We build robotic lawn mowers under contract for a large garden machinery company, which reopens our price every year. It now wants a mower for sports grounds and parks that works unattended, finds its way by satellite without a buried boundary wire, and docks itself.

1. Volume is 20,000 a year. The aim is a works cost of €430 without the dock. The customer expects 3% off each year, so bearings, screws and similar parts must be common sizes that we can buy from more than one supplier.
2. We mould plastics and assemble by hand. We have no paint shop and no welding shop. The body must be orange and grey.
3. Cut at least 210 mm wide. The cutting height must be set by remote command, at least from 25 to 50 mm.
4. Travel at 0.45 m/s or more on level grass, and climb a 45% slope.
5. Stay within 800 x 620 x 350 mm and 15.5 kg. One person lifts it into a van.
6. Use the customer's battery pack: 18 V, 5.0 Ah, 139 x 38 x 80 mm, 0.8 kg. Mow for 1.25 hours on a charge, at a mean draw of 35 W.
7. Use the customer's dock. It sends out a homing field and has two sprung fingers that press inward on the mower's nose, 210 mm above the ground. They need contact faces 99 to 105 mm apart and give 28 V at up to 2.2 A.
8. Meet IEC 60335-2-107. The blades must stop when the mower is lifted, when a stop button is pressed, and when an obstacle pushes on the body with 50 N from any side.
9. A groundsman must be able to change the blades outdoors with one hand tool.
10. It lives outdoors in sun, rain and wet clippings. Protection is IPX4.

The designer's answer:

**What the slope and the battery demand**

1. *Slope.* At the 15.5 kg limit, a 45% slope pulls back with 15.5 x 9.81 x 0.41 = 62 N. That sizes the wheel drives.
2. *Energy.* 35 W for 1.25 h is 44 Wh of the pack's 90 Wh. The rest covers slopes and wet grass.
3. *Safety.* The whole body must feel a push or a lift, and the blades must lie far inside its edge.

**Two driven wheels and two casters**

4. Two rear wheels drive, and steer by their difference in speed. Driving all four wheels would grip better, but two more gearmotors at 0.8 kg each would use most of the mass margin and add cost.
5. The wheels are 246 mm across, so each needs 62 x 0.123 / 2 = 3.8 N m at the mass limit before grass drag, against 4.2 N m rated and 8.4 N m peak. A 300 mm wheel would need 4.7 N m. A 25 W brushless motor at 2,900 rpm through 75:1 gives 38.7 rpm, or 0.50 m/s.
6. Each axle runs in two 12 x 24 x 6 bearings, 15 mm apart. With half the mower's weight on one wheel, 68 N, the outer bearing takes 68 x 45.3 / 15 = 205 N. Two flats, 8 mm across, drive the wheel. A nut holds it.
7. Each caster hangs on one bent 8 mm stainless rod, both stem and axle. A welded fork needs a shop we lack. At 68 N the bend sees at most 68 x 49.5 mm, or 69 MPa.

**A cutter that gives way**

8. Five light blades swing on a disc. A rigid steel bar, 240 x 40 x 2 mm, would store about 21 J at 2,300 rpm and strike with all of it. One 2.6 g blade holds 0.8 J and folds back.
9. The disc sits 230 mm ahead of the rear axle. The blade tips stay about 155 mm inside the mower's edge, and the casters swing past them with about 8 mm to spare.
10. The motor drives the disc directly through a turned aluminium hub, so there is no belt to wear. Rated torque is 0.15 N m, peak 0.38 N m.
11. A free-spinning aluminium plate under the disc slides over stubble, so the disc doesn't rub. Its three 12 mm holes let a 3 mm hexagon key reach the blade screws.

**Raising the disc without tilting it**

12. The motor stands in a cup that slides on two 8 mm rails. An arm from the screw's line, 70 mm long, would tilt the disc 33 degrees over 40 mm of travel.
13. A screw of 1.5 mm lead moves the cup. Its lead angle is 3 degrees, so it holds without a brake. The cup and all it carries weigh about 13 N and hang 62 mm ahead of the rails. With friction of 0.2 in the bushes the screw must lift about 26 N, against 150 N rated.
14. The 120 rpm gearmotor drives it through 30 and 46 teeth: 78 rpm, 2 mm/s. One rail sits in slots, so the rails can't bind sideways.

**One dry box under a floating shell**

15. Drives, battery and electronics sit in a chassis of two PC-ABS halves. A 5 mm foam cord between them is squeezed to 3.6 mm by 16 screws. Lip seals close the axles, and a bellows joins the moving cup to the floor.
16. The shell floats on four sprung posts. Bumper switches would feel only the places where they sit. The posts allow 10 mm of push in any direction. A magnet in each post's tail then moves 10 x 22 / 54 = 4 mm over a sensor, which reads it through a closed floor. The front posts also rise 10 mm when the shell is lifted.
17. The stop button opens an enable line that cuts all four drives, independent of the controller's program.
18. The antenna lies under the chassis roof, with only plastic above it.

**Colour, dock and hands**

19. Without paint, each colour is its own moulding: an orange cover and a grey panel on a grey shell, all in ASA, which stands sunlight.
20. Two bronze strips are moulded into the nose, 99 to 105 mm across their outer edges. A loop board in the front of the chassis finds the dock's field.
21. Each wheel arch has a hand hole, and the tail a finger recess.

**Making it at 20,000 a year**

- Housings, wheels and covers are injection moulded, with drafted walls. The lower chassis needs slides only for its two drive pads and its vent.
- Loaded parts such as tower, cup, posts and motor holders are PA6-GF30. Tyres are TPU, and those of the drive wheels snap on. Bumpers are PP.
- Blades, contact strips and the skid plate are blanked. Blade screws are headed, caster rods bent, and hub and lead screw turned.
- Motors, gearboxes, bearings, seals, battery and connectors are bought. Two sizes of thread-forming screw, 4.2 and 2.9 mm, do most of the fastening.

**Wiring**

- The main board stands across the rear wall with most of its sockets along the top edge. The cutter's lead has slack for the cup's travel.
- Charging and lamp leads leave the chassis through two M12 connectors, so the shell can be unplugged.

**Assembly and service**

1. Fit switch, vent, casters and wheel drives to the lower chassis.
2. Add the tower with its screw, then cup and motor, bridge, boards, battery and bellows.
3. Build the upper chassis with posts, radio and controls. Lay the cord and close the box. Four rim screws also hold the wheel brushes.
4. Fit hub, disc, skid plate and wheels.
5. Build the shell with lamps, nose, covers and front bumper. Plug it in, press it onto the posts, hook on its straps, which aren't in the model yet, and screw on the rear bumper from below.

For service, the rear bumper comes off first, the straps are unhooked, then the shell pulls off its posts. The battery needs the chassis opened, which suits a workshop and keeps the outside free of a battery door.

**Check against the brief**

- Size: met, 725 x 554 x 315 mm. Mass: met, 13.8 kg. When the mower is lifted by its hand holes, the chassis hangs on the snaps between shell and posts; their hold is to be tested. Slack straps between shell and chassis must carry the full weight if a snap lets go, and unhook for service.
- Cutting width: met, 240 mm. Height: met, 20 to 60 mm by motor. The remote command is still to be shown.
- Speed: met, 0.50 m/s.
- 45% slope: torque isn't shown. At 13.8 kg the grade needs 3.4 N m a wheel, and grass drag of 10% of the load brings it to 4.2 N m. That leaves nothing of the rating, so turns and rough ground draw on the 8.4 N m peak. Drag must be measured, and the drives rated higher unless it proves lower. Grip of two driven wheels on wet grass is to be tested: even with all the weight on them it must exceed 0.45, or the tyres need deeper lugs.
- 1.25 h at 35 W: time to be tested, draw missed by estimate. At 0.1 N m the cutter alone needs 24 W at its shaft, and grass drag takes 13.5 N x 0.50 m/s = 7 W, which leaves 4 W for all losses and electronics. The disc must turn slower in ordinary grass, at a speed to be found in cutting tests. A new pack, fully drained, would still last 1.25 h at 72 W.
- Battery and dock: sizes met, as the strips slope through the fingers' 210 mm. The connectors carry 4 A, against 2.2 A. Docking and satellite accuracy are to be tested.
- 50 N push, lift, stop button and IEC 60335-2-107: to be tested. The estimate for a push is 30 N. A lift by the tail is missed: only the front posts rise, so the blades run on. The drives are screwed fast, so load sensors in their mounts must feel the wheels leave the ground and stop the blades, to be tested on slopes and rough ground too; tilt alone can't tell a lift from a 45% slope.
- IPX4: to be tested. The lamps aren't sealed, so their boards are lacquered. Sun: the outer plastics other than ASA, such as the PP bumpers, PC lamps and TPU tyres, need UV-stabilised grades, not yet specified.
- Blade change with one tool: met, though the screws need thread lock. One refitted without it can shed its blade, so every blade set must bring new screws with a locking patch. Colours without paint: met.
- Cost: not costed. A priced parts list with assembly times must show the €430 and the yearly 3% before release. Two driven wheels, bent caster rods, snap-on tyres and common screws serve it.
- Common bought parts: met in the main. The caster bearings have a 5/16 inch bore, which fewer suppliers stock. The rods must be a full 8 mm, so that plain 608 bearings fit.

Weak spots that stay open:

- Wheel and cutter peaks together reach 13 A. That is the pack's limit and above the 10 A slow fuse, so the controller must not let them last.
- At peak torque the wheel's plastic bore sees about 28 MPa at the edges of the flats. Wear there is to be tested; if the bore opens, it needs a metal insert.
- A mower that grounds with its weight on the skid plate's rim will bend the plate. The blade screws' heads turn 3.1 mm above it and could strike it, so it must be made stiffer.
- A full-speed collision puts an estimated 125 N on each post, still to be tested. The shank's strength under repeated blows must be worked out first.

The model that follows shows the mower without the changes called for above. We won't release it until the straps, the load sensors in the drives' mounts, the patched blade screws and a stiffer skid plate are in, and the wheel drives' rating, the UV-stabilised grades and the cost are settled. The disc's speed and the caster rods must be settled before series production.

design.py (build123d, millimetres) builds the pieces and their assembly, and ends with product, the parts list, where each made piece names the folder of its shop programs. Its other words: bodies: what moves as one, the first standing still; joins: how the copies of a body hold; joints: a tree, each at 0 in the pose drawn; after: joints that move first; stops: copies that meet at the end of a range; loops: pins that close a linkage; couples: gears, screws, belts and cables; followers: pushed along until they touch; rolls: how it runs on the floor; springs: their two ends; cables: drawn only; order: each copy with the way it comes from, and how far; show: about six seconds of the product at work; along: threaded on before the wire is fixed; slings: cloth or cord fast to two bodies; bends: pressed aside as the other moves; yearly: how many are made in a year; spec: the ratings, loads, sizes and flows of such a product; turn: leaves its place by turning; drives: what moves each axis; tools: tool points with their payload; unit: two parts of one bought reducer or screw. Part 1 of 4:

FILE: design.py
"""Pieces are drawn with X forward, Y to the mower's left and Z up, from the ground under the rear axle; STAND turns the nose to -y."""
import math
from functools import cache

from build123d import *


STAND = Rot(0, 0, -90)
SIDES = (1, -1)  # left, right

# ---------------------------------------------------------------- character lines of the skin, left half
# One row a station, from the nose round to the tail, led by the size of its corners. A blank lies evenly between its neighbours.
SHELL_WALL, HOOD_WALL, BUMPER_WALL = 3, 2.8, 3.4
SEAM = 0.8  # gap between two covers
_ = None
SHELL_LINES = [
    # corner, hem, crease, ridge, ledge, foot, shoulder, lip, seam; then shelf, deck and centre under the covers
    [9, (523, 0, 94), _, (522, 0, 99), (513, 0, 106), (510, 0, 135), (491, 0, 210), (390, 0, 220), (376, 0, 220), (358, 0, 221), (333, 0, 234), (310, 0, 241)],
    [5, (521.5, 31, 94), _, (520.5, 31, 99), (511.5, 33, 106), (508, 33, 135), (489, 31, 209), (390, 45, 219), (376, 46, 218.5), (357, 44, 220), (330, 38, 232), (300, 0, 243)],
    [6, (520, 46, 94), _, (519, 46, 99), (509, 46, 106), (501, 44, 135), (493, 42, 156), (390, 54, 212), (374, 58, 216), (356, 63, 216), (324, 64, 228), (290, 0, 245)],
    [7, (504, 109, 97), _, (503, 108.5, 102), (496, 104, 109), _, (489, 102, 144), _, (481, 101, 149), (438, 106, 149), (332, 100, 216), (276, 0, 247)],
    [7, (493, 131, 114), _, (492, 130.5, 118), (486, 126, 125), _, (481, 126, 144), _, (474, 123, 149), (430, 120, 149), (332, 116, 214), (268, 0, 249)],
    [9, (465, 186, 119), _, (464, 185.5, 123), (458, 181, 130), _, (453, 177, 144), _, (446, 173, 149), (406, 154, 149), (330, 132, 213), (260, 0, 251)],
    [16, (426, 239, 123), _, (425, 238, 127), (419, 233, 134), _, (415, 227, 145), _, (411, 221, 149), (386, 192, 149), (323, 147, 213), (252, 0, 253)],
    [8, (400, 248, 101), _, (398.5, 246.5, 105), (394, 243, 111), _, (390, 235, 153), _, (386, 228, 162), (368, 206, 164), (313, 154, 215), (244, 0, 255)],
    [6, (347, 260, 95), _, (346, 258, 106), (345, 253, 112), _, (341, 245, 166), _, (339, 238, 175), (332, 219, 178), (300, 157, 219), (236, 0, 256)],
    [4, (316, 263, 57), _, (326, 260.5, 106), (324, 255, 113), _, (316, 247, 172), _, (314, 240, 183), (309, 221, 186), (288, 157, 222), (230, 0, 258)],
    [9, (298, 270, 61), _, (304, 266, 107), (300, 255, 114), _, (294, 247, 178), _, (292, 239, 190), (289, 220, 193), (274, 156, 226), (220, 0, 259)],
    [22, (255, 274, 62), _, (252, 271, 108), (250, 254, 116), (252, 249, 122), (260, 244, 184), _, (265, 235, 199), (268, 214, 202), (256, 152, 231), (208, 0, 260)],
    [26, (190, 276, 62), _, (184, 274, 109), (196, 228, 124), (207, 214, 130), (205, 189, 222), _, (200, 179, 239), (203, 161, 240), (198, 128, 247), (180, 0, 262)],
    [26, (115, 277, 62), (140, 275.5, 97), (160, 272, 149), (165, 212, 164), (176, 201, 164), (172, 179, 233), _, (168, 171, 247), (170, 153, 248), (166, 120, 253), (155, 0, 264)],
    [9, (74, 277, 127), (90, 275, 157), (112, 267, 212), (117, 193, 222), (127, 183, 220), (127, 171, 245), _, (127, 164, 255), (128, 146, 256), (126, 115, 260), (122, 0, 265)],
    [12, (48, 277, 166), (64, 275, 191), (81, 262, 246), (80, 178, 266), (88, 169, 261), _, _, (85, 159, 263), (85, 141, 263), (85, 112, 263), (85, 0, 265)],
    [26, (20, 276.5, 208), (37, 274, 226), (49, 259, 278), (36, 192, 305), (36, 166, 267), _, _, (36, 156, 267), (36, 138, 265), (36, 110, 263), (40, 0, 263)],
    [9, (-35, 275, 213), (-35, 272, 232), (-20, 258, 281), (-28, 186, 308), (-28, 162, 269), _, _, (-28, 152, 269), (-28, 134, 266), (-28, 106, 262), (-20, 0, 262)],
    [12, (-90, 273, 217), (-90, 269, 236), (-72, 256, 282), (-90, 183, 307), (-88, 157, 268), _, _, (-88, 146, 268), (-86, 128, 266), (-80, 100, 262), (-68, 0, 262)],
    [12, (-116, 271, 207), (-111, 266, 236), (-87, 251, 277), (-108, 181, 298), (-108, 155, 267), _, _, (-108, 142, 267), (-103, 125, 265), (-95, 97, 262), (-80, 0, 262)],
    [20, (-166, 185, 205), (-161, 183, 234), (-149, 176, 259), (-144, 162, 265), (-141, 147, 263), _, _, (-138, 134, 263), (-128, 118, 263), (-112, 90, 261), (-90, 0, 262)],
    [45, (-186, 122, 196), _, (-183, 120, 213), _, _, _, _, (-169, 108, 242), (-150, 98, 244), (-125, 75, 255), (-100, 0, 261)],
    [9, (-197, 0, 182), _, (-196, 0, 204), _, _, _, _, (-185, 0, 237), (-163, 0, 240), (-135, 0, 253), (-110, 0, 260)],
]
SHELL_BLENDS = [4, 7, 6, 5, 9, 3, 2, 6, 15]  # how far each inner line is blended
SHELL_DIVISIONS = (330, 150, -10)  # between the faces of nose, waist, flank and tail
HEM_DROP = [1] * 9 + [3, 8, 9, 9, 10, 17, 17, 11, 10, 10, 1.5, 1, 1, 1]  # the bevel under the hem, station by station
HOOD_LINES = [
    # corner, edge, bevel, dome, spine foot, shoulder, top edge, rail, channel, centre
    [9, (375, 0, 224), _, _, (354, 0, 233), (319, 0, 265), (276, 0, 294), (258, 0, 298), (245, 0, 300), (232, 0, 302)],
    [9, (374.5, 35, 223), _, _, (353, 32, 232), (318, 30, 265), (275, 24, 294), (257, 16, 298), (244, 10, 300), (226, 0, 303)],
    [10, (373, 58, 220.5), (366, 59, 224), _, (350, 52, 232), (315, 47, 265), (273, 37, 293), (255, 25, 298), (242, 16, 300.5), (220, 0, 303.5)],
    [10, (480, 102, 159), (446, 111, 175), (392, 88, 211), (343, 61, 233), (308, 54, 265), (268, 42, 293), (251, 29, 298), (238, 19, 301), (214, 0, 304.5)],
    [9, (447, 171, 160), (425, 163, 176), (375, 120, 212), (334, 67, 235), (298, 59, 266), (261, 45, 294), (245, 31, 299), (232, 21, 302), (208, 0, 305)],
    [24, (411, 220, 159), (394, 208, 176), (352, 144, 213), (322, 71, 238), (286, 63, 267), (252, 47, 296), (238, 33, 300), (225, 22, 303), (202, 0, 306)],
    [9, (340, 238, 179.5), (335, 224, 196), (308, 156, 228), (295, 78, 245), (264, 69, 270), (236, 51, 298), (224, 36, 302), (212, 24, 304), (194, 0, 307)],
    [22, (265, 236, 203), (270, 224, 217), (262, 156, 242), (260, 86, 253), (236, 76, 275), (215, 56, 301), (206, 40, 304), (198, 26, 306), (184, 0, 308)],
    [26, (200, 179, 243.5), (204, 171, 249), (206, 137, 257), (208, 97, 263), (196, 84, 281), (184, 63, 304), (180, 45, 307), (176, 29, 309), (168, 0, 310)],
    [9, (127, 164, 259.5), (128, 156, 263), _, (128, 109, 274), (128, 95, 291), (126, 74, 308), (125, 54, 311), (124, 36, 312), (122, 0, 313)],
    [9, (85, 159, 267), _, _, (85, 112, 277), (85, 97, 296), (85, 79, 310), (85, 62, 313), (85, 42, 314), (85, 0, 315)],
    [9, (36, 156, 271), _, _, (36, 113, 279), (36, 99, 300), (36, 84, 312), (36, 70, 314), (36, 56, 306), (36, 0, 306)],
    [9, (-28, 152, 273), _, _, (-28, 112, 280), (-28, 101, 299), (-28, 86, 311), (-28, 72, 312.5), (-28, 59, 303), (-28, 0, 303)],
    [9, (-88, 146, 272), _, _, (-88, 109, 279), (-86, 99, 295), (-84, 86, 307), (-82, 72, 308.5), (-80, 59, 300), (-75, 0, 300)],
    [16, (-138, 134, 267.5), _, _, (-138, 105, 274), (-127, 96, 290), (-116, 85, 304), (-113, 71, 305), (-110, 58, 297.5), (-90, 0, 299)],
    [16, (-168, 108, 246.5), _, _, (-155, 88, 269), (-144, 78, 286), (-136, 66, 295), (-129, 56, 296), (-122, 46, 296.5), (-100, 0, 298.5)],
    [9, (-183, 0, 241.5), _, _, (-168, 0, 267), (-156, 0, 285), (-146, 0, 295), (-135, 0, 296), (-124, 0, 297), (-110, 0, 298)],
]
HOOD_BLENDS = [4, 40, 4, 3, 3, 4, 4]
PANEL_SEAM = [(301, 0), (299, 30), (291, 54), (220, 73), (139, 90), (117, 111), (78, 170)]  # where the top panel meets the orange cover, in plan
FRONT_BUMPER_LINES = [
    # corner, lower edge, chin, field, brow, upper edge
    [9, (526, 0, 55), (528, 0, 61), _, (525.5, 0, 84), (523.5, 0, 92.2)],
    [9, (523, 46, 55), (525, 46, 61), _, (522.5, 46, 84), (520.5, 46, 92.2)],
    [7, (513, 92, 55), (515, 93, 61), _, (506.5, 110, 88), (504.5, 109.5, 95.2)],
    [4, (508, 108, 55), (509, 112, 60), (495, 135, 97), (491.5, 140, 105), (493.3, 131.6, 112.2)],
    [4, (499, 119, 55), (499.5, 123, 60), (484.5, 144, 97), (487, 149, 106), (485.5, 147, 113.6)],
    [9, (463, 188, 55), (465, 188, 60), (463, 186, 103), (466.5, 186.5, 108), (465.3, 186.3, 117.2)],
    [16, (427, 241, 55), (429, 242, 60), _, (427.5, 240.5, 111), (426.3, 239.3, 121)],
    [8, (394, 252, 55), (395, 253, 60), _, (400, 249.5, 91), (400.6, 248.2, 99)],
    [6, (319, 261, 54), (323, 262, 59), _, (343, 260.8, 86), (349, 260, 93.2)],
]
REAR_BUMPER_LINES = [
    # corner, lower edge, chin, bulge, neck, collar, upper edge
    [9, (-106, 186, 71), (-106, 189, 80), (-106, 194, 125), (-106, 190, 156), (-106, 194, 184), (-106, 192, 203)],
    [18, (-138, 170, 71), (-149, 173, 81), (-169, 178, 127), (-153, 174, 156), (-161, 178, 184), (-164, 179, 202.5)],
    [18, (-154, 114, 69), (-166, 116, 79), (-186, 119, 127), (-169, 117, 155), (-182, 120, 180), (-185.5, 121, 193.5)],
    [9, (-164, 0, 68), (-177, 0, 78), (-199, 0, 126), (-183, 0, 151), (-195, 0, 170), (-196.5, 0, 180)],
]

# ---------------------------------------------------------------- sizes
# Thread-forming screws for plastics, 4.2 and 2.9: pilot, clearance hole, boss, pilot depth
PILOT, CLEAR, BOSS, PILOT_DEPTH = 3.35, 4.6, 8.4, 17
SMALL_PILOT, SMALL_CLEAR, SMALL_BOSS = 2.3, 3.2, 6
PIN_DRAFT, SEAT_LAND = 0.6, 7.5
BOARD, MAGNET_SEAT, BEARING_GRIP = 1.6, 6.1, 0.2
# Inside corners of mouldings: where walls of 3 meet, where thinner walls meet, and at the root of a rib or boss
COVE, THIN_COVE, ROOT = 1.6, 1, 0.8

# Shell: each seat is x, y and the height on which a cover's boss stands
COVER_SEATS = [(365, 165, 167), (180, 135, 241)]
PANEL_SEATS = [(55, 134, 255), (-106, 116, 255)]
PANEL_TOWER = (235, 0, 282)
NOSE_SEATS = [(455, 0, 198), (408, 0, 203)]
COVER_TONGUE = (141, 92, 294)  # the orange cover hooks under the top panel here
SPRUE_POST = (140, 0, 307.6)  # bears the top panel
WELL = [(43, 47), (-82, 54)]
WELL_FLOOR = 271
GRIP = [(22, 172), (8, 182), (-58, 177.5), (-74, 165.5)]  # hand hole in each wheel arch
SHELF_Z = 149
LAMP_AT, LAMP_TURN, LAMP_LENGTH, LAMP_HEIGHT = (446, 158), -59.2, 108, 8
LAMP_SCREWS = [(32, -14), (-32, -14)]
LAMP_BOARD = (79, 14, -12)  # length, width, middle
FRONT_LUG_Z, REAR_LUG_Z, LUG = (90, 111), 175, 3
REAR_BOSSES, DRIVER_NOTCH = [(-163, 0), (-160, 80), (-160, -80)], (12, 82)
# Ribs that tie the bumpers' bosses to the skin: thickness at the edge, draft, height over a boss's face, reach there, toward the wall and away from it
TIE_RIB, TIE_DRAFT, TIE_LIFT, TIE_FOOT, TIE_REACH, TIE_HEEL = 1.1, 0.5, 0.5, 8, 46, 18
FRONT_TIE_Z, REAR_TIE_Z, REAR_TIE_TOP = (127, 129), (192, 206, 206), 251  # heights of their ends
BUMPER_RIB, BUMPER_RIB_Z = [(506, 0), (503, 46), (489, 95), (478, 152)], 71
BUMPER_TIPS = (527.4, -197.6)  # each bumper ends in a small flat for its gate
NOSE_LINE = [(377.5, 220.5), (390, 220.5), (491.5, 210.5), (510.8, 134)]
NOSE_PLAN = [(516, 30), (489, 34.5), (416, 46), (377, 49)]
NOSE_WALL, NOSE_SLOPE = 2.4, 5.63
FIN_AT, STRIP = (418, 0, 220), 2.28
STRIP_OUTLINE, STRIP_CORNER = [(3, 48.2), (60, 45), (58, 49.5), (3, 52.4)], 1.2
STRIP_Z, FIN_RIDGE, FIN_ENDS = -8.4, -7.2, (418, 482.5)
FIN_SECTIONS = [(-1, 41, 51), (58, 31, 48), (67, 29.5, 39)]  # along the fin, its root, its edge

# Chassis, all
WALL, DRAFT, CORNER = 3.2, 1, 18
RIM_Z, FRONT_FLOOR, REAR_FLOOR, SIDE_Y, TAIL_X = 160, 114, 66, 172, -144
CHASSIS_PLAN = [(395, 68), (335, 118), (328, 182), (250, 182), (212, 112), (95, 112), (62, SIDE_Y), (-100, SIDE_Y), (TAIL_X, 118)]
FLOOR_LINE = [(-150, 100), (-120, REAR_FLOOR), (76, REAR_FLOOR), (96, FRONT_FLOOR), (410, FRONT_FLOOR)]
RIM_LUGS = [(407, 36), (290, 194), (224, 159), (150, 124), (89, 148), (48, 184), (-86, 184), (-156, 42)]
CORD, GROOVE, GROOVE_DEPTH, FLANGE = 5, 5.6, 6, 8
APRON_Z, DECK_Z, HUMP_Z, CONSOLE_Z = 174, 210, 240, 272
DECK_PLAN = [(296, 42), (276, 76), (80, 84), (46, 152), (-100, 152), (-138, 112)]
HUMP_PLAN = [(200, 60), (-100, 64)]
CONSOLE_PLAN = [(33, 38), (-72, 43)]
VENT_Z, VENT_D, VENT_EARS = 128, 29, 21.5
SWITCH_AT = (-85, -75)
HANDLE = (-127, -106, 50, 88)  # finger recess under the tail: from, to, half its width, its roof
LOOM_SOCKETS, LOOM_OUTLET = [(350, 30), (350, -30)], (22, 20)  # for the charging leads and the lamp leads
BATTERY, BATTERY_AT, BATTERY_FOOT, BATTERY_PAD = (139, 38, 80), (-28, 0, 72), 92, 2
BATTERY_SCREWS = [(x, y) for x in (-62, 6) for y in (32, -32)]
# Upright boards: middle of the lower edge, the way its parts face, width, height, height of its slots
MAIN_BOARD = ((-124, 0, 92), (1, 0, 0), 200, 106, 18)
LIGHT_BOARD = ((232, 58, 122), (0, 1, 0), 76, 58, 16)
LOOP_BOARD = ((378, 0, 122), (-1, 0, 0), 70, 36, 14)
RADIO_AT, RADIO_BOARD, RADIO_SCREWS = (-24, 0, 226), (110, 108), [(x, y) for x in (-49, 49) for y in (49, -49)]
ANTENNA_AT, ANTENNA = (75, 0), (50, 50, 14, 6)
# Sockets, on each board's own face
MAIN_PLUGS = {"right wheel": (-80, 94), "cutter": (-48, 94), "height": (-16, 94), "radio": (16, 94), "lights": (48, 93.5), "left wheel": (80, 94), "switch": (-24, 72), "battery": (0, 72), "charger": (24, 72)}
LIGHT_PLUGS = {"main": (22, 48), "loop": (-22, 48), "left lamp": (-6, 48), "right lamp": (6, 48)}
RADIO_PLUGS = {"main": (-44, 20), "front left": (30, 44), "front right": (30, -44), "rear left": (-26, 44), "rear right": (-26, -44), "home": (44, -28), "antenna": (44, 28), "keypad": (12, 0)}
LOOP_PLUG, HALL_PLUG, LAMP_PLUG = (0, 28), (8.5, 0), (0, -15.4)

# Posts (x, y, the pad's height, the pivot ball's lift), all
FRONT_POST, REAR_POST = (285, 142, APRON_Z, 10), (-62, 122, DECK_Z, 1.1)
POST_PIVOT, POST_LENGTH, POST_TAIL, POST_WELL, POST_EARS = -19, 54, 22, 46, 17
PIVOT_BALL, HEAD_BALL, POST_STEM, POST_CAP, BUMP = 22, 12, 8, 3, 10
SOCKET_D, SOCKET_SEAT, SPRING_PILOT = 20, -6, 24
LIFT_SPRING, TILT_SPRING = (27, 1.3), (28, 1.8)  # outside, wire
POST_RIB, POST_COVE, GATE_FLAT = 2.6, 0.6, 0.8
POST_POCKETS = [(-17, -10.9), (-8.2, -1.2), (1.2, 8.2)]  # between its discs
POST_SHANK, POST_SHOULDER = 9, 40.6  # the shank bears a collision, and the boot's neck stands on its shoulder
POST_CORE = (4.8, POST_LENGTH + HEAD_BALL / 2, 12)  # the hole down the shank: diameter, mouth, floor
CAP_SPIGOT, CAP_BARB = 10.8, 0.2  # the radius that takes the boot's cuff, and the barb on it
BOOT_WALL, BOOT_PITCH, BOOT_FOLDS = 0.8, 2, (8, 11.2, 7.2, 10.5, 6.4, 9.4)  # the folds' radii from the cuff up, inner and outer in turn
HALL_BOARD = (42, 16)

# Controls
BUTTON_X, BUTTON, BUTTON_Z, BUTTON_STROKE, BUTTON_STEM, BUTTON_GUIDE = -48, (32, 60, 15), 275, 3, 8, 19
BUTTON_GLAND, BUTTON_SHIM = (10.9, 2), 0.5  # O-ring 8.5 x 1.5, squeezed 21%
HATCH_PIN, HATCH_LENGTH, HATCH_WIDTH, HATCH_OPEN = (10, 0, 279), 40, 56, 100
STATUS_X = 26

# Drive wheels; along the axle, heights count from the wheel's back
WHEEL_R, TYRE_R, DRUM_R, FACE_R, TREAD, WHEEL_BACK = 123, 118, 113, 100, 33, 212
TREAD_LUGS, FACE_Z, FACE_WALL, POCKET_DEPTH, FACE_SCREW_R, FACE_BORE = 20, 30, 2, 13, 38, 36
TYRE_BEAD = (0.8, 2.4)
POCKET_MOUTH = [(40, 3), (86, 35), (93, 0), (90, -22), (72, -28), (40, -3)]
POCKET_FLOOR = [(45, 1.5), (68, 17), (71, 0), (69, -12), (58, -13), (45, -1.5)]
PAD = [(82, 9.5), (97, 25.5), (111, 37)]
# Wheel drives
PAD_Y, GASKET, HOLDER, HOLDER_SCREWS = 172.2, 1, (76, 55), [(x, y) for x in (29, -29) for y in (18, -18)]
HOLDER_CORNER, GASKET_SHEET, STANDOFF = 6, 1.25, 7
GEARBOX_D, GEARBOX_FACE, GEARBOX_LENGTH, MOTOR_LENGTH, GEARBOX_PCD, WHEEL_RATIO = 42, 7, 50, 72, 36, 75
MOTOR_SPIGOT, MOTOR_PCD, MOTOR_THREAD = (22, 2), 35, 8  # spigot's diameter and height; the tie screws' circle, and their grip in the gearbox
SHAFT, SHAFT_FLATS, ROTOR_SHAFT, HUB_SPAN, HOLDER_NOSE = 12, 8, (5, 4), (-3, 20), 34
AXLE_THREAD, AXLE_WASHER, HUB_WALL, HUB_PLAY = (8, 1.25, 13), (8.4, 16, 1.6), 4.2, 0.1
AXLE_BEARINGS = (GEARBOX_FACE, 22)
BRUSH_AT, BRUSH_SCREWS, BRUSH_HEIGHT = (131, 229), (-11, 11), 14

# Casters
CASTER_X, CASTER_Y, TRAIL, CASTER_R, CASTER_WIDTH = 367, 161, 35, 48, 44
ROD, ROD_BEND, ROD_OFFSET, ROD_KNEE, ROD_TOP, ROD_END = 7.938, 12, 35, 92, 148, 19.5
SWIVEL_SPAN, ROD_CHAMFER = (106, 143), 0.5
THRUST_RING = (8.5, 12, 5)  # bore, outside, length; it seats on the stem's bend and carries the chassis
THRUST_SHIFT = (THRUST_RING[0] - ROD) / 2  # the bend pushes the ring to its inside
CASTER_CAP = 23.2
CASTER_DRUM, CASTER_FACE, CASTER_SCREW_R, CASTER_BEARINGS, PUSH_ON = 42, 2.5, 28, (-21, 10), 0.8

# Cutting unit at its greatest height, all
SPINDLE_X, CUT_HEIGHT, HEIGHT_TRAVEL, BLADES, BLADE_R = 230, 60, 40, 5, 93
BLADE, BLADE_EYE, BLADE_SHOULDER = (35, 18, 0.61), 8.5, (5.5, 1.2)
BLADE_HOLE, BLADE_CORNER, BLADE_BEVEL, BLADE_SOCKET, BLADE_BOSS = 5.8, 0.6, 25, (3, 1.8), 8.2
INSERT_D, INSERT_HEAD, INSERT_RELIEF = 5.6, (7.1, 0.8), 1  # a blade's brass insert is as long as its boss
DISC_R, DISC_Z, DISC_SEAT, DISC_WALL, DISC_SCREW_R = 101, 61.2, 74.5, 3, 21
HUB_D, HUB_FLANGE, HUB_PILOT, SET_SCREW_Z, MOTOR_SHAFT = 50, 9, 14, 82, 8
SKID_R, SKID_Z, SKID, SKID_BEARING_Z, SKID_SCREW_R, SKID_HOLE = 103, 53, 1.5, 55.5, 18.5, 12
CUP_Z, CUP_FLOOR, CUP_D, CUP_WALL, CARRIAGE_Z, CARRIAGE_TOP = 91, 3.5, (72, 76), 2.8, 174, 214
CUT_MOTOR, CUT_MOTOR_SCREW_R, RING_SCREW_R, RING_FLOOR = (56, 66), 20, 31.3, 1.8
COLLAR_D, BELLOWS_WALL, BELLOWS_FOLDS = 136, 1.4, (107, 102.5, 98)
SCREW_X, RAIL_AT, RAIL_D, LEAD, NUT_Z, NUT_EARS = 160, (168, 30), 8, 1.5, 191, 14
BASE_Z, BASE, GEAR_Z, GEAR_WIDTH, PINION_TEETH, GEAR_TEETH, MODULE = 129, 3, 118.5, 7, 30, 46, 1
HEIGHT_MOTOR_X, HEIGHT_MOTOR_PCD = SCREW_X - MODULE * (PINION_TEETH + GEAR_TEETH) / 2, 31
TOWER_SCREWS = [(x, y) for x in (114, 170) for y in (53, -53)]
BRIDGE_SCREWS, HOME_X, GUSSET_Y = [(147, 41), (147, -41)], 174, 34
RAIL_BUSH, BUSH_BORE, RAIL_FLOAT, SCREW_PLAY = (10, 8), RAIL_D + 0.3, 0.4, 0.4  # a bush's bore closes as it is pressed in


# ---------------------------------------------------------------- features, each added to the part being built
CUT, KEEP = Mode.SUBTRACT, Mode.INTERSECT


def both(points):
    """The places on the left, and their mirror images."""
    return [*points, *((x, -y, *rest) for x, y, *rest in reversed(points) if y)]


def around(radius, count, start=0):
    return [(radius * math.cos(a), radius * math.sin(a)) for a in (math.radians(start + 360 * k / count) for k in range(count))]


def rect(x0, x1, y0, y1):
    return [(x1, y0), (x1, y1), (x0, y1), (x0, y0)]


def outline(points, radius=0, grow=0):
    """An anticlockwise polygon with round corners, grown all round."""
    ring = [Vector(p) for p in points]
    if sum(a.cross(b).Z for a, b in zip(ring, ring[1:] + ring[:1])) < 0:
        ring.reverse()
    corners = []
    for a, p, b in zip(ring[-1:] + ring[:-1], ring, ring[1:] + ring[:1]):
        u, v = (p - a).normalized(), (b - p).normalized()
        turn, out = math.atan2(u.cross(v).Z, u.dot(v)), Vector(u.Y + v.Y, -u.X - v.X).normalized()
        tip, r = p + out * (grow / math.cos(turn / 2)), radius and radius + grow * math.copysign(1, turn)
        reach = r * abs(math.tan(turn / 2))
        corners.append((tip - u * reach, tip - out * math.copysign(r / math.cos(turn / 2) - r, turn), tip + v * reach))
    edges = []
    for corner, following in zip(corners, corners[1:] + corners[:1]):
        edges += [Edge.make_three_point_arc(*corner)] if radius else []
        edges.append(Edge.make_line(corner[2], following[0]))
    return Face(Wire(edges))


def drafted(face, z0, z1, draft):
    """The face extruded from z0 to z1, narrowing on the way."""
    solid = extrude(face, abs(z1 - z0), dir=(0, 0, 1), taper=draft, mode=Mode.PRIVATE).solid()
    return Pos(0, 0, z0) * (solid if (z1 > z0) == (solid.center().Z > 0) else solid.mirror(Plane.XY))


def prism(points, z0, z1, radius=0, grow=0, draft=DRAFT, edge=0, mode=Mode.ADD):
    """A drafted extrusion of an outline; edge rounds its far end."""
    solid = drafted(outline(points, radius, grow), z0, z1, draft)
    add(solid.fillet(edge, solid.edges().group_by(Axis.Z)[-1 if z1 > z0 else 0]) if edge else solid, mode=mode)


def fence(points, z0, z1, radius, thick, mode=Mode.ADD):
    """A rib round an outline, drafted on both sides."""
    lean = abs(z1 - z0) * math.tan(math.radians(0.7))
    add(drafted(outline(points, radius, thick), z0, z1, 0.7).cut(drafted(outline(points, radius, lean), z1, z0, 0.7)), mode=mode)


def turned(*profile, fillets=(), mode=Mode.ADD):
    """A revolve of (r, z) points about Z; fillets: (point's number, radius)."""
    with BuildSketch(Plane.YZ) as section:
        Polygon(*profile, align=None)
        for k, radius in fillets:
            fillet(section.vertices().sort_by_distance((*profile[k], 0))[0], radius)
    add(revolve(section.sketch, Axis.Z, mode=Mode.PRIVATE), mode=mode)


def post(d, z0, z1, draft=0.0, mode=Mode.ADD):
    """A pin or boss, d across at z0, that narrows toward z1."""
    turned((0, z0), (d / 2, z0), (d / 2 - abs(z1 - z0) * math.tan(math.radians(draft)), z1), (0, z1), mode=mode)


def bore(d, z0, z1, draft=0.0):
    post(d, z0, z1, draft, CUT)


def seat(d, mouth, floor, lead=0.5):
    """A bearing seat or socket: a lead-in, draft where it is deep, and a straight land."""
    way, taper = math.copysign(1, floor - mouth), abs(floor - mouth) - lead - SEAT_LAND
    ease = [(d / 2 + taper * math.tan(math.radians(2)), mouth + way * lead), (d / 2, floor - way * SEAT_LAND)] if taper > 0.2 else [(d / 2, mouth + way * lead)]
    turned((0, mouth), (ease[0][0] + lead, mouth), *ease, (d / 2, floor), (0, floor), mode=CUT)


def ring(inner, outer, z0, z1):
    turned((inner / 2, z0), (outer / 2, z0), (outer / 2, z1), (inner / 2, z1))


def boss(top, root, small=False):
    """A screw boss that widens from its face to its root."""
    post(SMALL_BOSS if small else BOSS, top, root, -1)


def pilot(mouth, floor, small=False, mode=CUT):
    """The hole in which a screw forms its thread."""
    post(SMALL_PILOT if small else PILOT, mouth, floor, PIN_DRAFT, mode)


def feet(part, z, way=1):
    """The sharp corners in which walls, ribs and bosses rise from a level face at height z (way -1: hang from it)."""
    floors = [face for face in part.faces().filter_by(Plane.XY) if abs(face.center().Z - z) < 0.01 and face.normal_at().Z * way > 0]
    walls = {edge: face for face in part.faces() if face not in floors for edge in face.edges()}
    facing = [(floor, edge, walls[edge].normal_at(edge @ 0.5)) for floor in floors for edge in floor.edges() if edge in walls]
    return [edge for floor, edge, out in facing if abs(out.Z) < 0.9 and floor.is_inside(edge @ 0.5 + Vector(out.X, out.Y) * 0.05)]


def sideways(points, half, mode=Mode.ADD):
    """A side view (x, z), or a face drawn as one, extruded to both sides."""
    face = points if isinstance(points, Face) else outline(points)
    add(extrude(Plane.XZ * face, half, both=True, mode=Mode.PRIVATE), mode=mode)


def offset_line(points, by):
    """An open line of (x, z) points moved to its left."""
    run = [Vector(p) for p in points]
    normals = [Vector(a.Y - b.Y, b.X - a.X).normalized() for a, b in zip(run, run[1:])]
    moved = [p + (m + n) * (by / (1 + m.dot(n))) for p, m, n in zip(run, normals[:1] + normals, normals + normals[-1:])]
    return [(p.X, p.Y) for p in moved]


# ---------------------------------------------------------------- lofted skins
def flip(p):
    return Vector(p.X, -p.Y, p.Z)


def net(table):
    """A table of lines as points, with its blanks filled in."""
    stations = []
    for _corner, *row in table:
        known = [k for k, p in enumerate(row) if p]
        stations.append([Vector(row[a]) + (Vector(row[b]) - Vector(row[a])) * ((k - a) / (b - a)) for a, b in zip(known, known[1:]) for k in range(a, b)] + [Vector(row[-1])])
    return stations


def sunk(table, depth):
    """The net moved inward by a wall's depth, mitred at its creases."""
    points = net(table)

    def moved(i, k):
        p = points[i][k]
        along = [way * (points[i + way][k] - p) for way in SIDES if 0 <= i + way < len(points)]
        across = [way * (points[i][k + way] - p) for way in SIDES if 0 <= k + way < len(points[i])]
        if p.Y == 0 and points[1][k].Y == 0:
            across = [Vector(0, -1, 0)]
        elif p.Y == 0:
            along = [Vector(0, 1 if p.X > 0 else -1, 0)]
        normals = [a.cross(b).normalized() for a in along for b in across]
        step = sum(normals, Vector()).normalized()
        return p - step * (depth * len(normals) / sum(n.dot(step) for n in normals))

    return [[moved(i, k) for k in range(len(points[0]))] for i in range(len(points))]


def poles(line, guide, corners):
    """Three poles a station: the line runs fair where its guide turns gently, and is rounded at sharp turns and large corners."""
    def legs(run):
        ends = [flip(near) if end.Y == 0 else end * 2 - near for end, near in ((run[0], run[1]), (run[-1], run[-2]))]
        run = [ends[0] if run[1].Y else run[0] * 2 - run[1], *run, ends[1] if run[1].Y else run[-1] * 2 - run[-2]]
        return [(a - p, b - p) for a, p, b in zip(run, run[1:], run[2:])]

    out = []
    for p, (a, b), (u, v), corner in zip(line, legs(line), legs(guide), corners):
        sharp = min(max((u.get_angle(-v) - 18) / 10, corner >= 20), 1) * (p.Y != 0)
        fair = (b - a).normalized()
        back, on = (fair * way * (0.3 * leg.length * (1 - sharp)) + leg.normalized() * (min(corner, 0.4 * leg.length) * sharp) for way, leg in ((-1, a), (1, b)))
        out += [p + back, p + (back + on) * (0.25 * sharp), p + on]
    return out[1:-1]


def lines_of(table, points):
    """The poles of each character line of a net that is laid out like the table."""
    guides, corners = zip(*net(table)), [row[0] for row in table]
    return [poles(line, guide, corners) for line, guide in zip(zip(*points), guides)]


def curve(points):
    return Edge.make_bspline(points, [0, 0, *range(len(points) - 1), len(points) - 2, len(points) - 2], 2)


def strip(*lines):
    """A face lofted between two lines, or a blend through three."""
    if len(lines) == 2 and max((a - b).length for a, b in zip(*lines)) > 15:
        lines = (lines[0], [(a + b) / 2 for a, b in zip(*lines)], lines[1])
    return Shell.make_loft([Wire([curve(line)]) for line in lines]).face()


def spans(lines, blends):
    """The lines of each loft from one character line to the next, and of the blend along each."""
    out, last = [], lines[0]
    for low, line, high, blend in zip(lines, lines[1:], lines[2:], blends):
        reach = [min(blend, 0.38 * (a - p).length, 0.38 * (b - p).length) for a, p, b in zip(low, line, high)]
        start, end = ([p + (q - p).normalized() * d for p, q, d in zip(line, other, reach)] for other in (low, high))
        out += [(last, start), (start, [(a + p * 2 + b) / 4 for a, p, b in zip(start, line, end)], end)]
        last = end
    return out + [(last, lines[-1])]


def closed(half):
    """The solid inside these faces and their mirror images."""
    return Solid(Shell(half + [face.mirror(Plane.XZ) for face in half]))


def surface(lines, blends, change=None):
    """The faces of a skin that closes on the centre plane; change adds to, or cuts from, the solid beneath it."""
    half = [strip(*span) for span in spans(lines, blends)]
    if not change:
        return half + [face.mirror(Plane.XZ) for face in half]
    ground = [Vector(p.X, p.Y, 0) for p in lines[0]]
    floor = Face(Wire([curve(ground), Edge.make_line(ground[-1], ground[0])]))
    return [face for face in change(closed(half + [strip(ground, lines[0]), floor])).faces() if min(v.Z for v in face.vertices()) > 1]


def rooted(body, places):
    """The body, rounded where the bosses and wells at these places meet its free-form skin."""
    skin = {edge for face in body.faces().filter_by(GeomType.BSPLINE) for edge in face.edges()}
    roots = [edge for face in body.faces().filter_by(GeomType.BSPLINE, reverse=True) if min(v.Z for v in face.vertices()) > 1 for edge in face.edges() if edge in skin]
    roots = [edge for edge in roots if any(math.dist(tuple(edge.center())[:2], place[:2]) < SOCKET_D for place in places)]
    return body.solid().fillet(THIN_COVE, roots) if roots else body


def dome(table, blends, inner, hem=(), hanging=None, standing=None, roots=(), ribs=()):
    """A cover with what hangs under it and stands on it; hem: lines that lead from its outer rim to its inner one."""
    outer, inner = lines_of(table, net(table)), lines_of(table, inner)
    rim = [outer[0], *(lines_of(table, [[p] for p in line])[0] for line in hem), inner[0]]
    edge = [strip(*pair) for pair in zip(rim, rim[1:])]
    outside = surface(outer, blends, standing and (lambda body: rooted(body.fuse(*standing.solids()), roots)))
    inside = surface(inner, blends, hanging and (lambda room: rooted(room.cut(*hanging.solids()), roots) - ribs))
    return Solid(Shell(outside + inside + edge + [face.mirror(Plane.XZ) for face in edge]))


def band(table, near, far):
    """A bumper's wall between two depths; its edges are bevelled toward the inside."""
    inner = sunk(table, far)
    for station in inner:
        station[0], station[-1] = station[0] + Vector(0, 0, 0.9), station[-1] - Vector(0, 0, 0.9)
    outer, inner = lines_of(table, sunk(table, near)), lines_of(table, inner)
    blends = [4] * (len(outer) - 2)
    front, back = spans(outer, blends), spans(inner, blends)
    faces = [strip(*lines) for lines in (*front, *back, (outer[0], inner[0]), (outer[-1], inner[-1]))]
    end = 0 if outer[0][0].Y else -1
    side = lambda lines: Edge.make_line(lines[0][end], lines[1][end]) if len(lines) == 2 else Edge.make_bezier(lines[0][end], lines[1][end] * 2 - (lines[0][end] + lines[2][end]) / 2, lines[2][end])
    return closed(faces + [Face.make_surface_from_curves(side(a), side(b)) for a, b in zip(front, back)])


def divided(solid, places):
    """The same solid, its long faces divided across at these x."""
    faces = solid.faces()
    for x in places:
        faces = [face for length in Shell(faces).split(Plane.YZ.offset(x), Keep.ALL) for face in length.faces()]
    return Solid(Shell(faces))


def shell_skin(hanging=None, standing=None, roots=(), ribs=()):
    inner, tuck = sunk(SHELL_LINES, SHELL_WALL), []
    for (out, *_rest), into, drop in zip(net(SHELL_LINES), inner, HEM_DROP):
        into[0] = Vector(into[0].X, into[0].Y, out.Z - drop)
        tuck.append(into[0] + Vector(out.X - into[0].X, out.Y - into[0].Y, 0) * 0.45)
    return dome(SHELL_LINES, SHELL_BLENDS, inner, [tuck], hanging, standing, roots, ribs)


def hood_skin(hanging=None):
    return dome(HOOD_LINES, HOOD_BLENDS, sunk(HOOD_LINES, HOOD_WALL), hanging=hanging)


# ---------------------------------------------------------------- shell and covers
def lamp_place(side):
    return Location((LAMP_AT[0], side * LAMP_AT[1], SHELF_Z), (0, 0, LAMP_TURN if side > 0 else 180 - LAMP_TURN))


def lamp_point(side, along, out, up=0):
    return (lamp_place(side) * Pos(side * along, out, up)).position


FRONT_BOSSES = both([(lamp_point(1, *at).X, lamp_point(1, *at).Y, z) for at, z in zip(LAMP_SCREWS, FRONT_LUG_Z)])
DIMPLES = both(COVER_SEATS) + both(PANEL_SEATS) + NOSE_SEATS
POSTS = [(x, y, z) for x, y, z, _lift in both([FRONT_POST]) + both([REAR_POST])]
HEAD_Z = POST_PIVOT + POST_LENGTH
FIN = Location(FIN_AT, (0, NOSE_SLOPE, 0))


def tie_rib(boss_face, end, top, heel):
    """A rib that hangs from the skin; its edge rises from a boss to the point end. heel: how far it reaches behind the boss, at its foot and at the height top."""
    (x, y, foot), run = boss_face, Vector(end) - Vector(boss_face)
    length, start = math.hypot(run.X, run.Y), foot + TIE_LIFT
    with BuildPart() as rib:
        prism(rect(-TIE_HEEL - 2, length + 2, -TIE_RIB / 2, TIE_RIB / 2), start, top + 1, draft=-TIE_DRAFT)
        sideways([(-heel[0], start - 1), (TIE_FOOT, start - 1), (length, foot + run.Z), (length, top), (-heel[1], top)], 3, KEEP)
    return Location(Plane((x, y, 0), x_dir=(run.X, run.Y, 0))) * rib.part


def tie_ribs():
    """From each bumper's boss to the wall before it, and from one front boss to the next."""
    inner, outer = FRONT_BOSSES[:2]
    front = [tie_rib(face, lamp_point(1, along, out + TIE_REACH, z - SHELF_Z), SHELF_Z, (TIE_FOOT, TIE_HEEL)) for face, (along, out), z in zip((inner, outer), LAMP_SCREWS, FRONT_TIE_Z)]
    front.append(tie_rib(inner, Vector(outer) + Vector(0, 0, 2 * LUG), SHELF_Z, (0, 0)))
    rear = [tie_rib((x, y, REAR_LUG_Z), (x - TIE_REACH, y, z), REAR_TIE_TOP, (0, TIE_HEEL)) for (x, y), z in zip(REAR_BOSSES, REAR_TIE_Z)]
    return [*front, *(rib.mirror(Plane.XZ) for rib in front), *rear]


def make_shell():
    with BuildPart() as hanging:
        with Locations(*DIMPLES):
            post(19, -SHELL_WALL, 45, -3)
        with Locations(*[(x, y, z + HEAD_Z + SOCKET_SEAT) for x, y, z in POSTS]):
            turned((SOCKET_D / 2, 0), (SOCKET_D / 2 + 2.8, 0), (SOCKET_D / 2 + 3.3, 45), (SOCKET_D / 2 - 0.4, 45))
        with Locations(*FRONT_BOSSES):
            boss(0, 70)
        with Locations(*[(x, y, REAR_LUG_Z) for x, y in REAR_BOSSES]):
            boss(0, 90)
    with BuildPart() as standing:
        with Locations(PANEL_TOWER):
            post(19, 0, -45, -3)
        with Locations(SPRUE_POST):
            post(5, 0, -60, -1)
    with BuildPart() as openings:
        with Locations(*DIMPLES):
            turned((0, -5), (CLEAR / 2, -5), (CLEAR / 2, 0), (6.8, 0), (9, 42), (0, 42), fillets=[(3, ROOT)])
        with Locations(PANEL_TOWER):
            turned((0, 2), (CLEAR / 2, 2), (CLEAR / 2, -SHELL_WALL), (6.8, -SHELL_WALL), (9, -45), (0, -45), fillets=[(3, ROOT)])
        for x, y, z in FRONT_BOSSES:
            with Locations((x, y)):
                middle = (z + SHELF_Z) / 2
                pilot(z, middle - 1.5, mode=Mode.ADD)
                pilot(SHELF_Z + 0.3, middle + 1.5, mode=Mode.ADD)
        with Locations(*REAR_BOSSES):
            pilot(REAR_LUG_Z, REAR_LUG_Z + PILOT_DEPTH, mode=Mode.ADD)
            post(4.2, REAR_LUG_Z + PILOT_DEPTH + 3, 270, -0.7)
        prism(both(WELL), 275, 250, 16, grow=4, draft=3)
        for side in SIDES:
            prism([(x, side * y) for x, y in GRIP], 305, 268, grow=0.6, draft=3)
            with Locations((436, side * 39), lamp_point(side, 0, -26) - Vector(0, 0, SHELF_Z)):  # cable ways
                post(8, 225, 140, 1)
    with BuildPart() as shell:
        add(shell_skin(hanging.part, standing.part, [*POSTS, *FRONT_BOSSES, *REAR_BOSSES, *both(COVER_SEATS[1:] + PANEL_SEATS), *NOSE_SEATS, PANEL_TOWER], tie_ribs()))
        add(openings.part, mode=CUT, clean=False)
        add(divided(shell.part, SHELL_DIVISIONS), mode=Mode.REPLACE, clean=False)
    return shell.part


def hood_boss(seat_at, depth):
    with Locations(seat_at):
        boss(0, 45)
        pilot(0, depth)


def panel_plan(grow, z0, z1):
    """All of the hood that lies behind the seam."""
    return drafted(outline(both(PANEL_SEAM[1:] + [(60, 200), (-220, 200)]), 12, grow + 0.45), z0, z1, PIN_DRAFT)


def make_orange_cover():
    x, y, top = COVER_TONGUE
    tongues = [rect(x - 1.6, x + 1.6, side * (y - 16), side * (y + 10)) for side in SIDES]
    with BuildPart() as hanging:
        for seat_at, depth in zip(both(COVER_SEATS), (27, 15, 15, 27)):
            hood_boss(seat_at, depth)
        for plan in tongues:
            prism(plan, top - 15, top + 20, draft=-3.5)
    with BuildPart() as panel_room:
        add(panel_plan(SEAM / 2, 320, 235))
        with Locations(*[(x, side * y) for side in SIDES]):
            prism(rect(-5, 5, -20, 20), top - 20, top - 12, draft=0, mode=CUT)
    with BuildPart() as cover:
        add(hood_skin(hanging.part))
        add(panel_room.part, mode=CUT)
        for side in SIDES:
            prism(rect(x - 1.6, x + 1.6, side * (y - 15.8), side * (y - 12)), top - 13, top)
    return cover.part


def make_top_panel():
    with BuildPart() as hanging:
        prism(both(WELL), 325, WELL_FLOOR, 16, grow=HOOD_WALL + 2, draft=3)
        for seat_at in both(PANEL_SEATS) + [PANEL_TOWER]:
            hood_boss(seat_at, 15)
    with BuildPart() as panel:
        add(hood_skin(hanging.part))
        add(panel_plan(-SEAM / 2, 235, 330), mode=KEEP)
        prism(both(WELL), 325, WELL_FLOOR - 2, 16, grow=2, draft=3, mode=CUT)
    return panel.part


def bumper(table, bosses, tip, rib, shelf=None):
    """A bumper with a forked lug under each of the shell's bosses; it ends in a small flat at x = tip."""
    way, channel = math.copysign(1, tip), [(8, LUG / 2), (8, -rib), (6, -rib), (6, -LUG / 2)]
    with BuildPart() as lugs:
        for x, y, z in bosses:
            with Locations(Plane((x, y, z - LUG / 2), x_dir=(0, 1, 0), z_dir=(way, 0, 0))):
                prism([(u * side, way * v) for side in SIDES for u, v in channel[::side]], 90, -5.5, grow=90 * math.tan(math.radians(PIN_DRAFT)) - 0.02, draft=PIN_DRAFT)
            with Locations((x, y, z)):
                prism(both([(way * CLEAR / 2, CLEAR / 2), (-12 * way, CLEAR / 2 + 0.3)]), 1, -5, 2, draft=0, mode=CUT)
        if shelf:
            add(shelf)
    film = band(table, 1.4, 1.8)  # the lugs end inside the wall
    with BuildPart() as part:
        add(band(table, 0, BUMPER_WALL))
        add([min(lug.cut(film).solids(), key=lambda s: abs(s.center().X)) for lug in lugs.solids()])
        prism(rect(tip, tip + 5 * way, -100, 100), 40, 220, draft=0, mode=CUT)
    return part.part


def make_front_bumper():
    """Its long faces are divided into a middle, two corners and two wings."""
    with BuildPart() as shelf:
        with Locations(Plane((0, 0, BUMPER_RIB_Z), x_dir=(0, 1, 0), z_dir=(1, 0, 0))):
            prism(rect(-150, 150, -1.8, 1.8), 540, 470, draft=PIN_DRAFT)
        prism(both([*BUMPER_RIB, (460, 152)]), 60, 80, draft=0, mode=CUT)
    lengths = [bumper(FRONT_BUMPER_LINES, FRONT_BOSSES, BUMPER_TIPS[0], 9, shelf.part)]
    for y in (-222, -100, 100, 222):
        lengths = [solid for length in lengths for solid in length.split(Plane.XZ.offset(y), Keep.ALL)]
    with BuildPart() as part:
        add(lengths, clean=False)
    return part.part


def make_rear_bumper():
    with BuildPart() as part:
        add(bumper(REAR_BUMPER_LINES, [(x, y, REAR_LUG_Z) for x, y in REAR_BOSSES], BUMPER_TIPS[1], 5))
        with Locations(*[Plane((x, y, DRIVER_NOTCH[1]), x_dir=(0, 1, 0), z_dir=(1, 0, 0)) for x, y in REAR_BOSSES]):  # a screwdriver reaches each screw from below
            prism(rect(-DRIVER_NOTCH[0] / 2, DRIVER_NOTCH[0] / 2, -30, 0), -22, 12, 3, mode=CUT)
    return part.part


def make_charging_strip():
    with BuildPart() as strip_:
        prism(STRIP_OUTLINE, -STRIP / 2, STRIP / 2, STRIP_CORNER, draft=0)
    return strip_.part


def strip_place(side):
    return FIN * Location((0, 0, STRIP_Z + STRIP / 2), (0 if side > 0 else 180, 0, 0))


def nose_section(inner, outer):
    """The nose cap's side view between two heights over the nose."""
    with BuildSketch() as section:
        lines = offset_line(NOSE_LINE, inner), offset_line(NOSE_LINE, outer)
        Polygon(*lines[0], *reversed(lines[1]), align=None)
        for line, height in zip(lines, (inner, outer)):
            fillet(section.vertices().sort_by_distance((*line[2], 0))[0], 10 + height)
    return section.face()

def nose_moulding():
    """The nose cap with its two fins, before the strips are let in."""
    with BuildPart() as fin:
        for x, root, edge in FIN_SECTIONS:
            with BuildSketch(Plane(FIN * Plane.YZ.offset(x).location)):
                Polygon((root, -0.4), (edge - 3.5, -1.6), (edge - 0.6, -5), (edge, FIN_RIDGE), (edge - 0.4, -9.8), (edge - 4.2, -9.8), (edge - 5.4, -3.4), (root, -2), align=None)
        loft(ruled=True)
        prism(rect(*FIN_ENDS, 0, 60), 225, 195, draft=PIN_DRAFT, mode=KEEP)
    with BuildPart() as field:
        sideways(nose_section(NOSE_WALL - 0.7, NOSE_WALL + 2), 40)
        prism(both([(520, 24), (489, 25), (432, 21)]), 225, 139, 4, mode=KEEP)
    with BuildPart() as cap:
        sideways(nose_section(0, NOSE_WALL), 60)
        prism(both(NOSE_PLAN), 130, 230, 3, draft=2, mode=KEEP)
        add(field.part, mode=CUT)
        add([fin.part, fin.part.mirror(Plane.XZ)])
        for x, y, z in NOSE_SEATS:
            with Locations((x, y, z)):
                boss(0, FIN_AT[2] - (x - FIN_AT[0]) * math.tan(math.radians(NOSE_SLOPE)) - 1.3 - z)
                pilot(0, 14.5)
    return cap.part


def make_nose_cap():
    with BuildPart() as cap:
        add(nose_moulding())
        add([strip_place(side) * make_charging_strip() for side in SIDES], mode=CUT)
    return cap.part


def make_lamp_lens():
    half, back = LAMP_LENGTH / 2, -21
    with BuildSketch() as plan:
        with BuildLine():
            ThreePointArc((-half, 0), (0, 3.5), (half, 0))
            Polyline((half, 0), (half - 5, -8), (half - 13, back), (13 - half, back), (5 - half, -8), (-half, 0))
        make_face()
    hollow = drafted(offset(plan.face(), -1.8, kind=Kind.INTERSECTION).face(), 0.2, LAMP_HEIGHT - 1.8, 4)
    with BuildPart() as lens:
        add(drafted(plan.face(), 0.2, LAMP_HEIGHT, 4))
        add(hollow.fillet(THIN_COVE, hollow.edges() - hollow.edges().group_by(Axis.Z)[0]), mode=CUT)
        prism(rect(-4, 4, back - 2, back + 3.5), 0, 5, draft=4, mode=CUT)  # for the lead
        with Locations(*LAMP_SCREWS):
            post(8, BOARD, LAMP_HEIGHT - 1, -1)
            bore(CLEAR + 0.2, BOARD, LAMP_HEIGHT, 1)
    return lens.part


def make_socket():
    """Takes a post's head with a snap; the post's spring bears under its flange."""
    ball, spring = HEAD_BALL / 2 + 0.1, TILT_SPRING[0] / 2
    with BuildPart() as socket:
        turned((0, 8.5), (SOCKET_D / 2 - 0.8, 8.5), (SOCKET_D / 2 + 0.18, 7.5), (SOCKET_D / 2 + 0.32, SOCKET_SEAT), (spring + 1, SOCKET_SEAT), (spring + 1, SOCKET_SEAT - 2.5),
               (SPRING_PILOT / 2, SOCKET_SEAT - 2.5), (SPRING_PILOT / 2 - 0.4, SOCKET_SEAT - 4.5), (10, SOCKET_SEAT - 4.5), (5.5, -2.7), (0, -2.7))
        Sphere(ball, mode=CUT)
        with PolarLocations(0, 3, 20):  # leaves three catches
            add(Solid.make_cone(ball + 0.55, ball + 0.1, 8.5, Plane.XY.offset(-8), 72), mode=CUT)
    return socket.part


# ---------------------------------------------------------------- chassis
PLAN = both(CHASSIS_PLAN)
HOLDER_Y, FLANGE_Z = PAD_Y + GASKET, RIM_Z - GROOVE_DEPTH - 2.8
BRUSH_LUGS = RIM_LUGS[4:6]


def board_place(board):
    """An upright board's plane: x along it, y up, its parts on top."""
    foot, facing, *_size = board
    return Location(Plane(Vector(foot) - Vector(facing) * BOARD / 2, x_dir=Vector(0, 0, 1).cross(Vector(facing)), z_dir=facing))


def board_floor(board):
    """A place on the floor plan under an upright board: x along it."""
    return Location(Plane((*board[0][:2], 0), x_dir=Vector(0, 0, 1).cross(Vector(board[1]))))


def axle_place(side, y):
    """On the rear axle, z outward and y up."""
    return Location(Plane((0, side * y, WHEEL_R), x_dir=(-side, 0, 0), z_dir=(0, side, 0)))


VENT = Location(Plane((TAIL_X, 0, VENT_Z), x_dir=(0, 1, 0), z_dir=(-1, 0, 0)))


@cache
def tub(inset):
    """The lower chassis' outside, or the room in it."""
    with BuildPart() as body:
        prism(PLAN, RIM_Z, REAR_FLOOR - 5, CORNER, grow=-inset)
        floor = offset_line(FLOOR_LINE, inset)
        with BuildSketch() as side:
            Polygon(*floor, (floor[-1][0], RIM_Z + 5), (floor[0][0], RIM_Z + 5), align=None)
            for k, radius in ((1, 14 - inset), (2, 12 - inset), (3, 5 + inset)):
                fillet(side.vertices().sort_by_distance((*floor[k], 0))[0], radius)
        sideways(side.face(), 200, KEEP)
        underside = body.faces().filter_by(lambda face: face.normal_at().Z < -0.1)
        fillet([edge for face in underside for edge in face.edges() if sum(edge in other.edges() for other in underside) == 1], COVE + WALL - inset)
        x0, x1, half, roof = HANDLE
        prism(rect(x0, x1, -half, half), REAR_FLOOR - 5, roof + inset, 5, grow=inset, edge=COVE + inset, mode=CUT)
        fillet(body.edges(Select.NEW), COVE + WALL - inset)
    return body.part


@cache
def lower_tub():
    """The lower chassis without what its slides form."""
    floor, rear = FRONT_FLOOR + WALL, REAR_FLOOR + WALL
    with BuildPart() as fittings:
        with Locations((SPINDLE_X, 0)):
            turned((40.5, FRONT_FLOOR + 1), (44, FRONT_FLOOR + 1), (43.5, 134), (41, 134))
        with Locations(*TOWER_SCREWS):
            boss(BASE_Z, FRONT_FLOOR + 1)
        with Locations(*BATTERY_SCREWS):
            boss(BATTERY_FOOT, REAR_FLOOR + 1)
        length, width, _height = BATTERY
        with Locations(BATTERY_AT[:2]):
            fence(rect(-length / 2 - 0.2, length / 2 + 0.2, -width / 2 - 0.2, width / 2 + 0.2), REAR_FLOOR + 1, 84, 1, 2.4)
            with GridLocations(50, 0, 3, 1):
                prism(rect(-1, 1, -width / 2 - 1, width / 2 + 1), REAR_FLOOR + 1, BATTERY_AT[2])
        for board, base in ((MAIN_BOARD, REAR_FLOOR + 1), (LIGHT_BOARD, FRONT_FLOOR + 1), (LOOP_BOARD, FRONT_FLOOR + 1)):
            foot, _facing, width, _height, grip = board
            for side in SIDES:
                with Locations(board_floor(board) * Rot(0, 0, 90 - 90 * side)):
                    prism(rect(width / 2 - 3.5, width / 2 + 3.2, -3.8, 3.8), base, foot[2] + grip, draft=0.6)
                    prism(rect(width / 2 - 6, width / 2 + 0.6, -1.35, 1.35), foot[2] + grip + 1, foot[2], draft=math.degrees(math.atan(0.45 / (grip + 1))), mode=CUT)
        for x, y, base in ((330, 70, floor), (260, 92, floor), (130, 88, floor), (40, 70, rear), (-70, 66, rear), (130, -88, floor), (40, -70, rear)):  # posts for cable ties
            prism(rect(x - 5, x + 5, y - 1.7, y + 1.7), base - 1, base + 28, draft=0.7)
        for y in (-130, -100, 100, 130):  # floor ribs
            prism(rect(-100, 60, y - 1.2, y + 1.2), REAR_FLOOR + 1, rear + 12)
        for x in (300, 325):
            prism(rect(x - 1.2, x + 1.2, -60, 60), FRONT_FLOOR + 1, floor + 9)
        add(tub(0.9), mode=KEEP)
    with BuildPart() as ears:
        rib_foot = floor + 2
        prism(PLAN, RIM_Z, rib_foot, CORNER, grow=-0.1)
        for side in SIDES:
            with Locations((CASTER_X, side * CASTER_Y)):
                turned((0, SWIVEL_SPAN[0]), (13.8, SWIVEL_SPAN[0]), (14.7, RIM_Z), (0, RIM_Z))
                for angle in (167, 204, 246):
                    with Locations(Rot(0, 0, side * angle)):
                        prism(rect(12, 70, -2, 2), RIM_Z, rib_foot, draft=0.7)
                    fillet(ears.edges(Select.NEW).filter_by_position(Axis.Z, rib_foot + 1, RIM_Z - 1), COVE)
                bore(39, RIM_Z, SWIVEL_SPAN[1], 15)
        add(tub(WALL / 2), mode=CUT)
    with BuildPart() as chassis:
        add(tub(0))
        prism(PLAN, RIM_Z, FLANGE_Z, CORNER, grow=FLANGE)
        fillet(feet(chassis, FLANGE_Z, -1), COVE)
        with Locations(*both(RIM_LUGS)):
            post(10.4, RIM_Z, RIM_Z - PILOT_DEPTH - 2, 1.5)
        add(ears.part)
        add(tub(WALL), mode=CUT)
        add(fittings.part)
        fillet(feet(chassis, floor) + feet(chassis, rear), ROOT)
        add(drafted(outline(PLAN, CORNER, GROOVE), RIM_Z, RIM_Z - GROOVE_DEPTH, 1).cut(drafted(outline(PLAN, CORNER, 0.1), RIM_Z - GROOVE_DEPTH, RIM_Z, 1)), mode=CUT)
        fillet(feet(chassis, RIM_Z - GROOVE_DEPTH), THIN_COVE)
        with Locations((SPINDLE_X, 0)):
            turned((COLLAR_D / 2 - 2.6, FRONT_FLOOR + 1), (COLLAR_D / 2 + 0.1, FRONT_FLOOR + 1), (COLLAR_D / 2, FRONT_FLOOR - 6), (COLLAR_D / 2 - 2.4, FRONT_FLOOR - 6))
            fillet([edge for edge in feet(chassis, FRONT_FLOOR, -1) if edge.geom_type == GeomType.CIRCLE and edge.is_closed], ROOT)
            bore(82.1, 135, FRONT_FLOOR - 1, 1.6)
        with Locations(*both(RIM_LUGS)):
            pilot(RIM_Z, RIM_Z - PILOT_DEPTH)
        with Locations(*TOWER_SCREWS):
            pilot(BASE_Z, FRONT_FLOOR + 1.5)
        with Locations(*BATTERY_SCREWS):
            pilot(BATTERY_FOOT, rear)
        with Locations(*both([(CASTER_X, CASTER_Y)])):
            low, high = SWIVEL_SPAN
            seat(22 - BEARING_GRIP, low, low + 7)
            seat(22 - BEARING_GRIP, high, high - 7)
            bore(20, low, high, 0.7)
        with Locations(SWITCH_AT):
            prism(rect(-9.5, 9.5, -6.35, 6.35), rear, REAR_FLOOR, grow=0.04, mode=CUT)
    return chassis.part


def make_lower_chassis():
    with BuildPart() as chassis:
        add(lower_tub())
        for side in SIDES:
            with Locations(axle_place(side, PAD_Y)):
                prism(rect(-HOLDER[0] / 2 - 1, HOLDER[0] / 2 + 1, -HOLDER[1] / 2 - 1, HOLDER[1] / 2 + 1.5), -2.5, 0, draft=0)
                bore(GEARBOX_D + 1.8, 1, -6, 2)
                with Locations(*HOLDER_SCREWS):
                    bore(CLEAR + 0.3, 1, -6, 2)
        with Locations(VENT):
            post(VENT_D + 4, -2, 1.5, 2)
            bore(VENT_D + 0.2, 1.5, 0.5)
            bore(VENT_D - 8, 1, -5, 1)
            with Locations(*[(side * VENT_EARS, 0) for side in SIDES]):
                post(7, -2, 6, 1)
                pilot(6, -2, small=True)
    return chassis.part


def hood_room(inset):
    """The upper chassis' outside, or the room in it."""
    with BuildPart() as body:
        for plan, z0, z1, corner in ((CHASSIS_PLAN, RIM_Z, APRON_Z, CORNER), (DECK_PLAN, RIM_Z, DECK_Z, 16), (HUMP_PLAN, RIM_Z, HUMP_Z, 16), (CONSOLE_PLAN, HUMP_Z - 10, CONSOLE_Z, 12)):
            prism(both(plan), z0, z1 - inset, corner, grow=-inset, edge=WALL + 0.8 - inset)
        fillet([edge for z in (APRON_Z, DECK_Z, HUMP_Z) for edge in feet(body, z - inset)], COVE + inset)
    return body.part
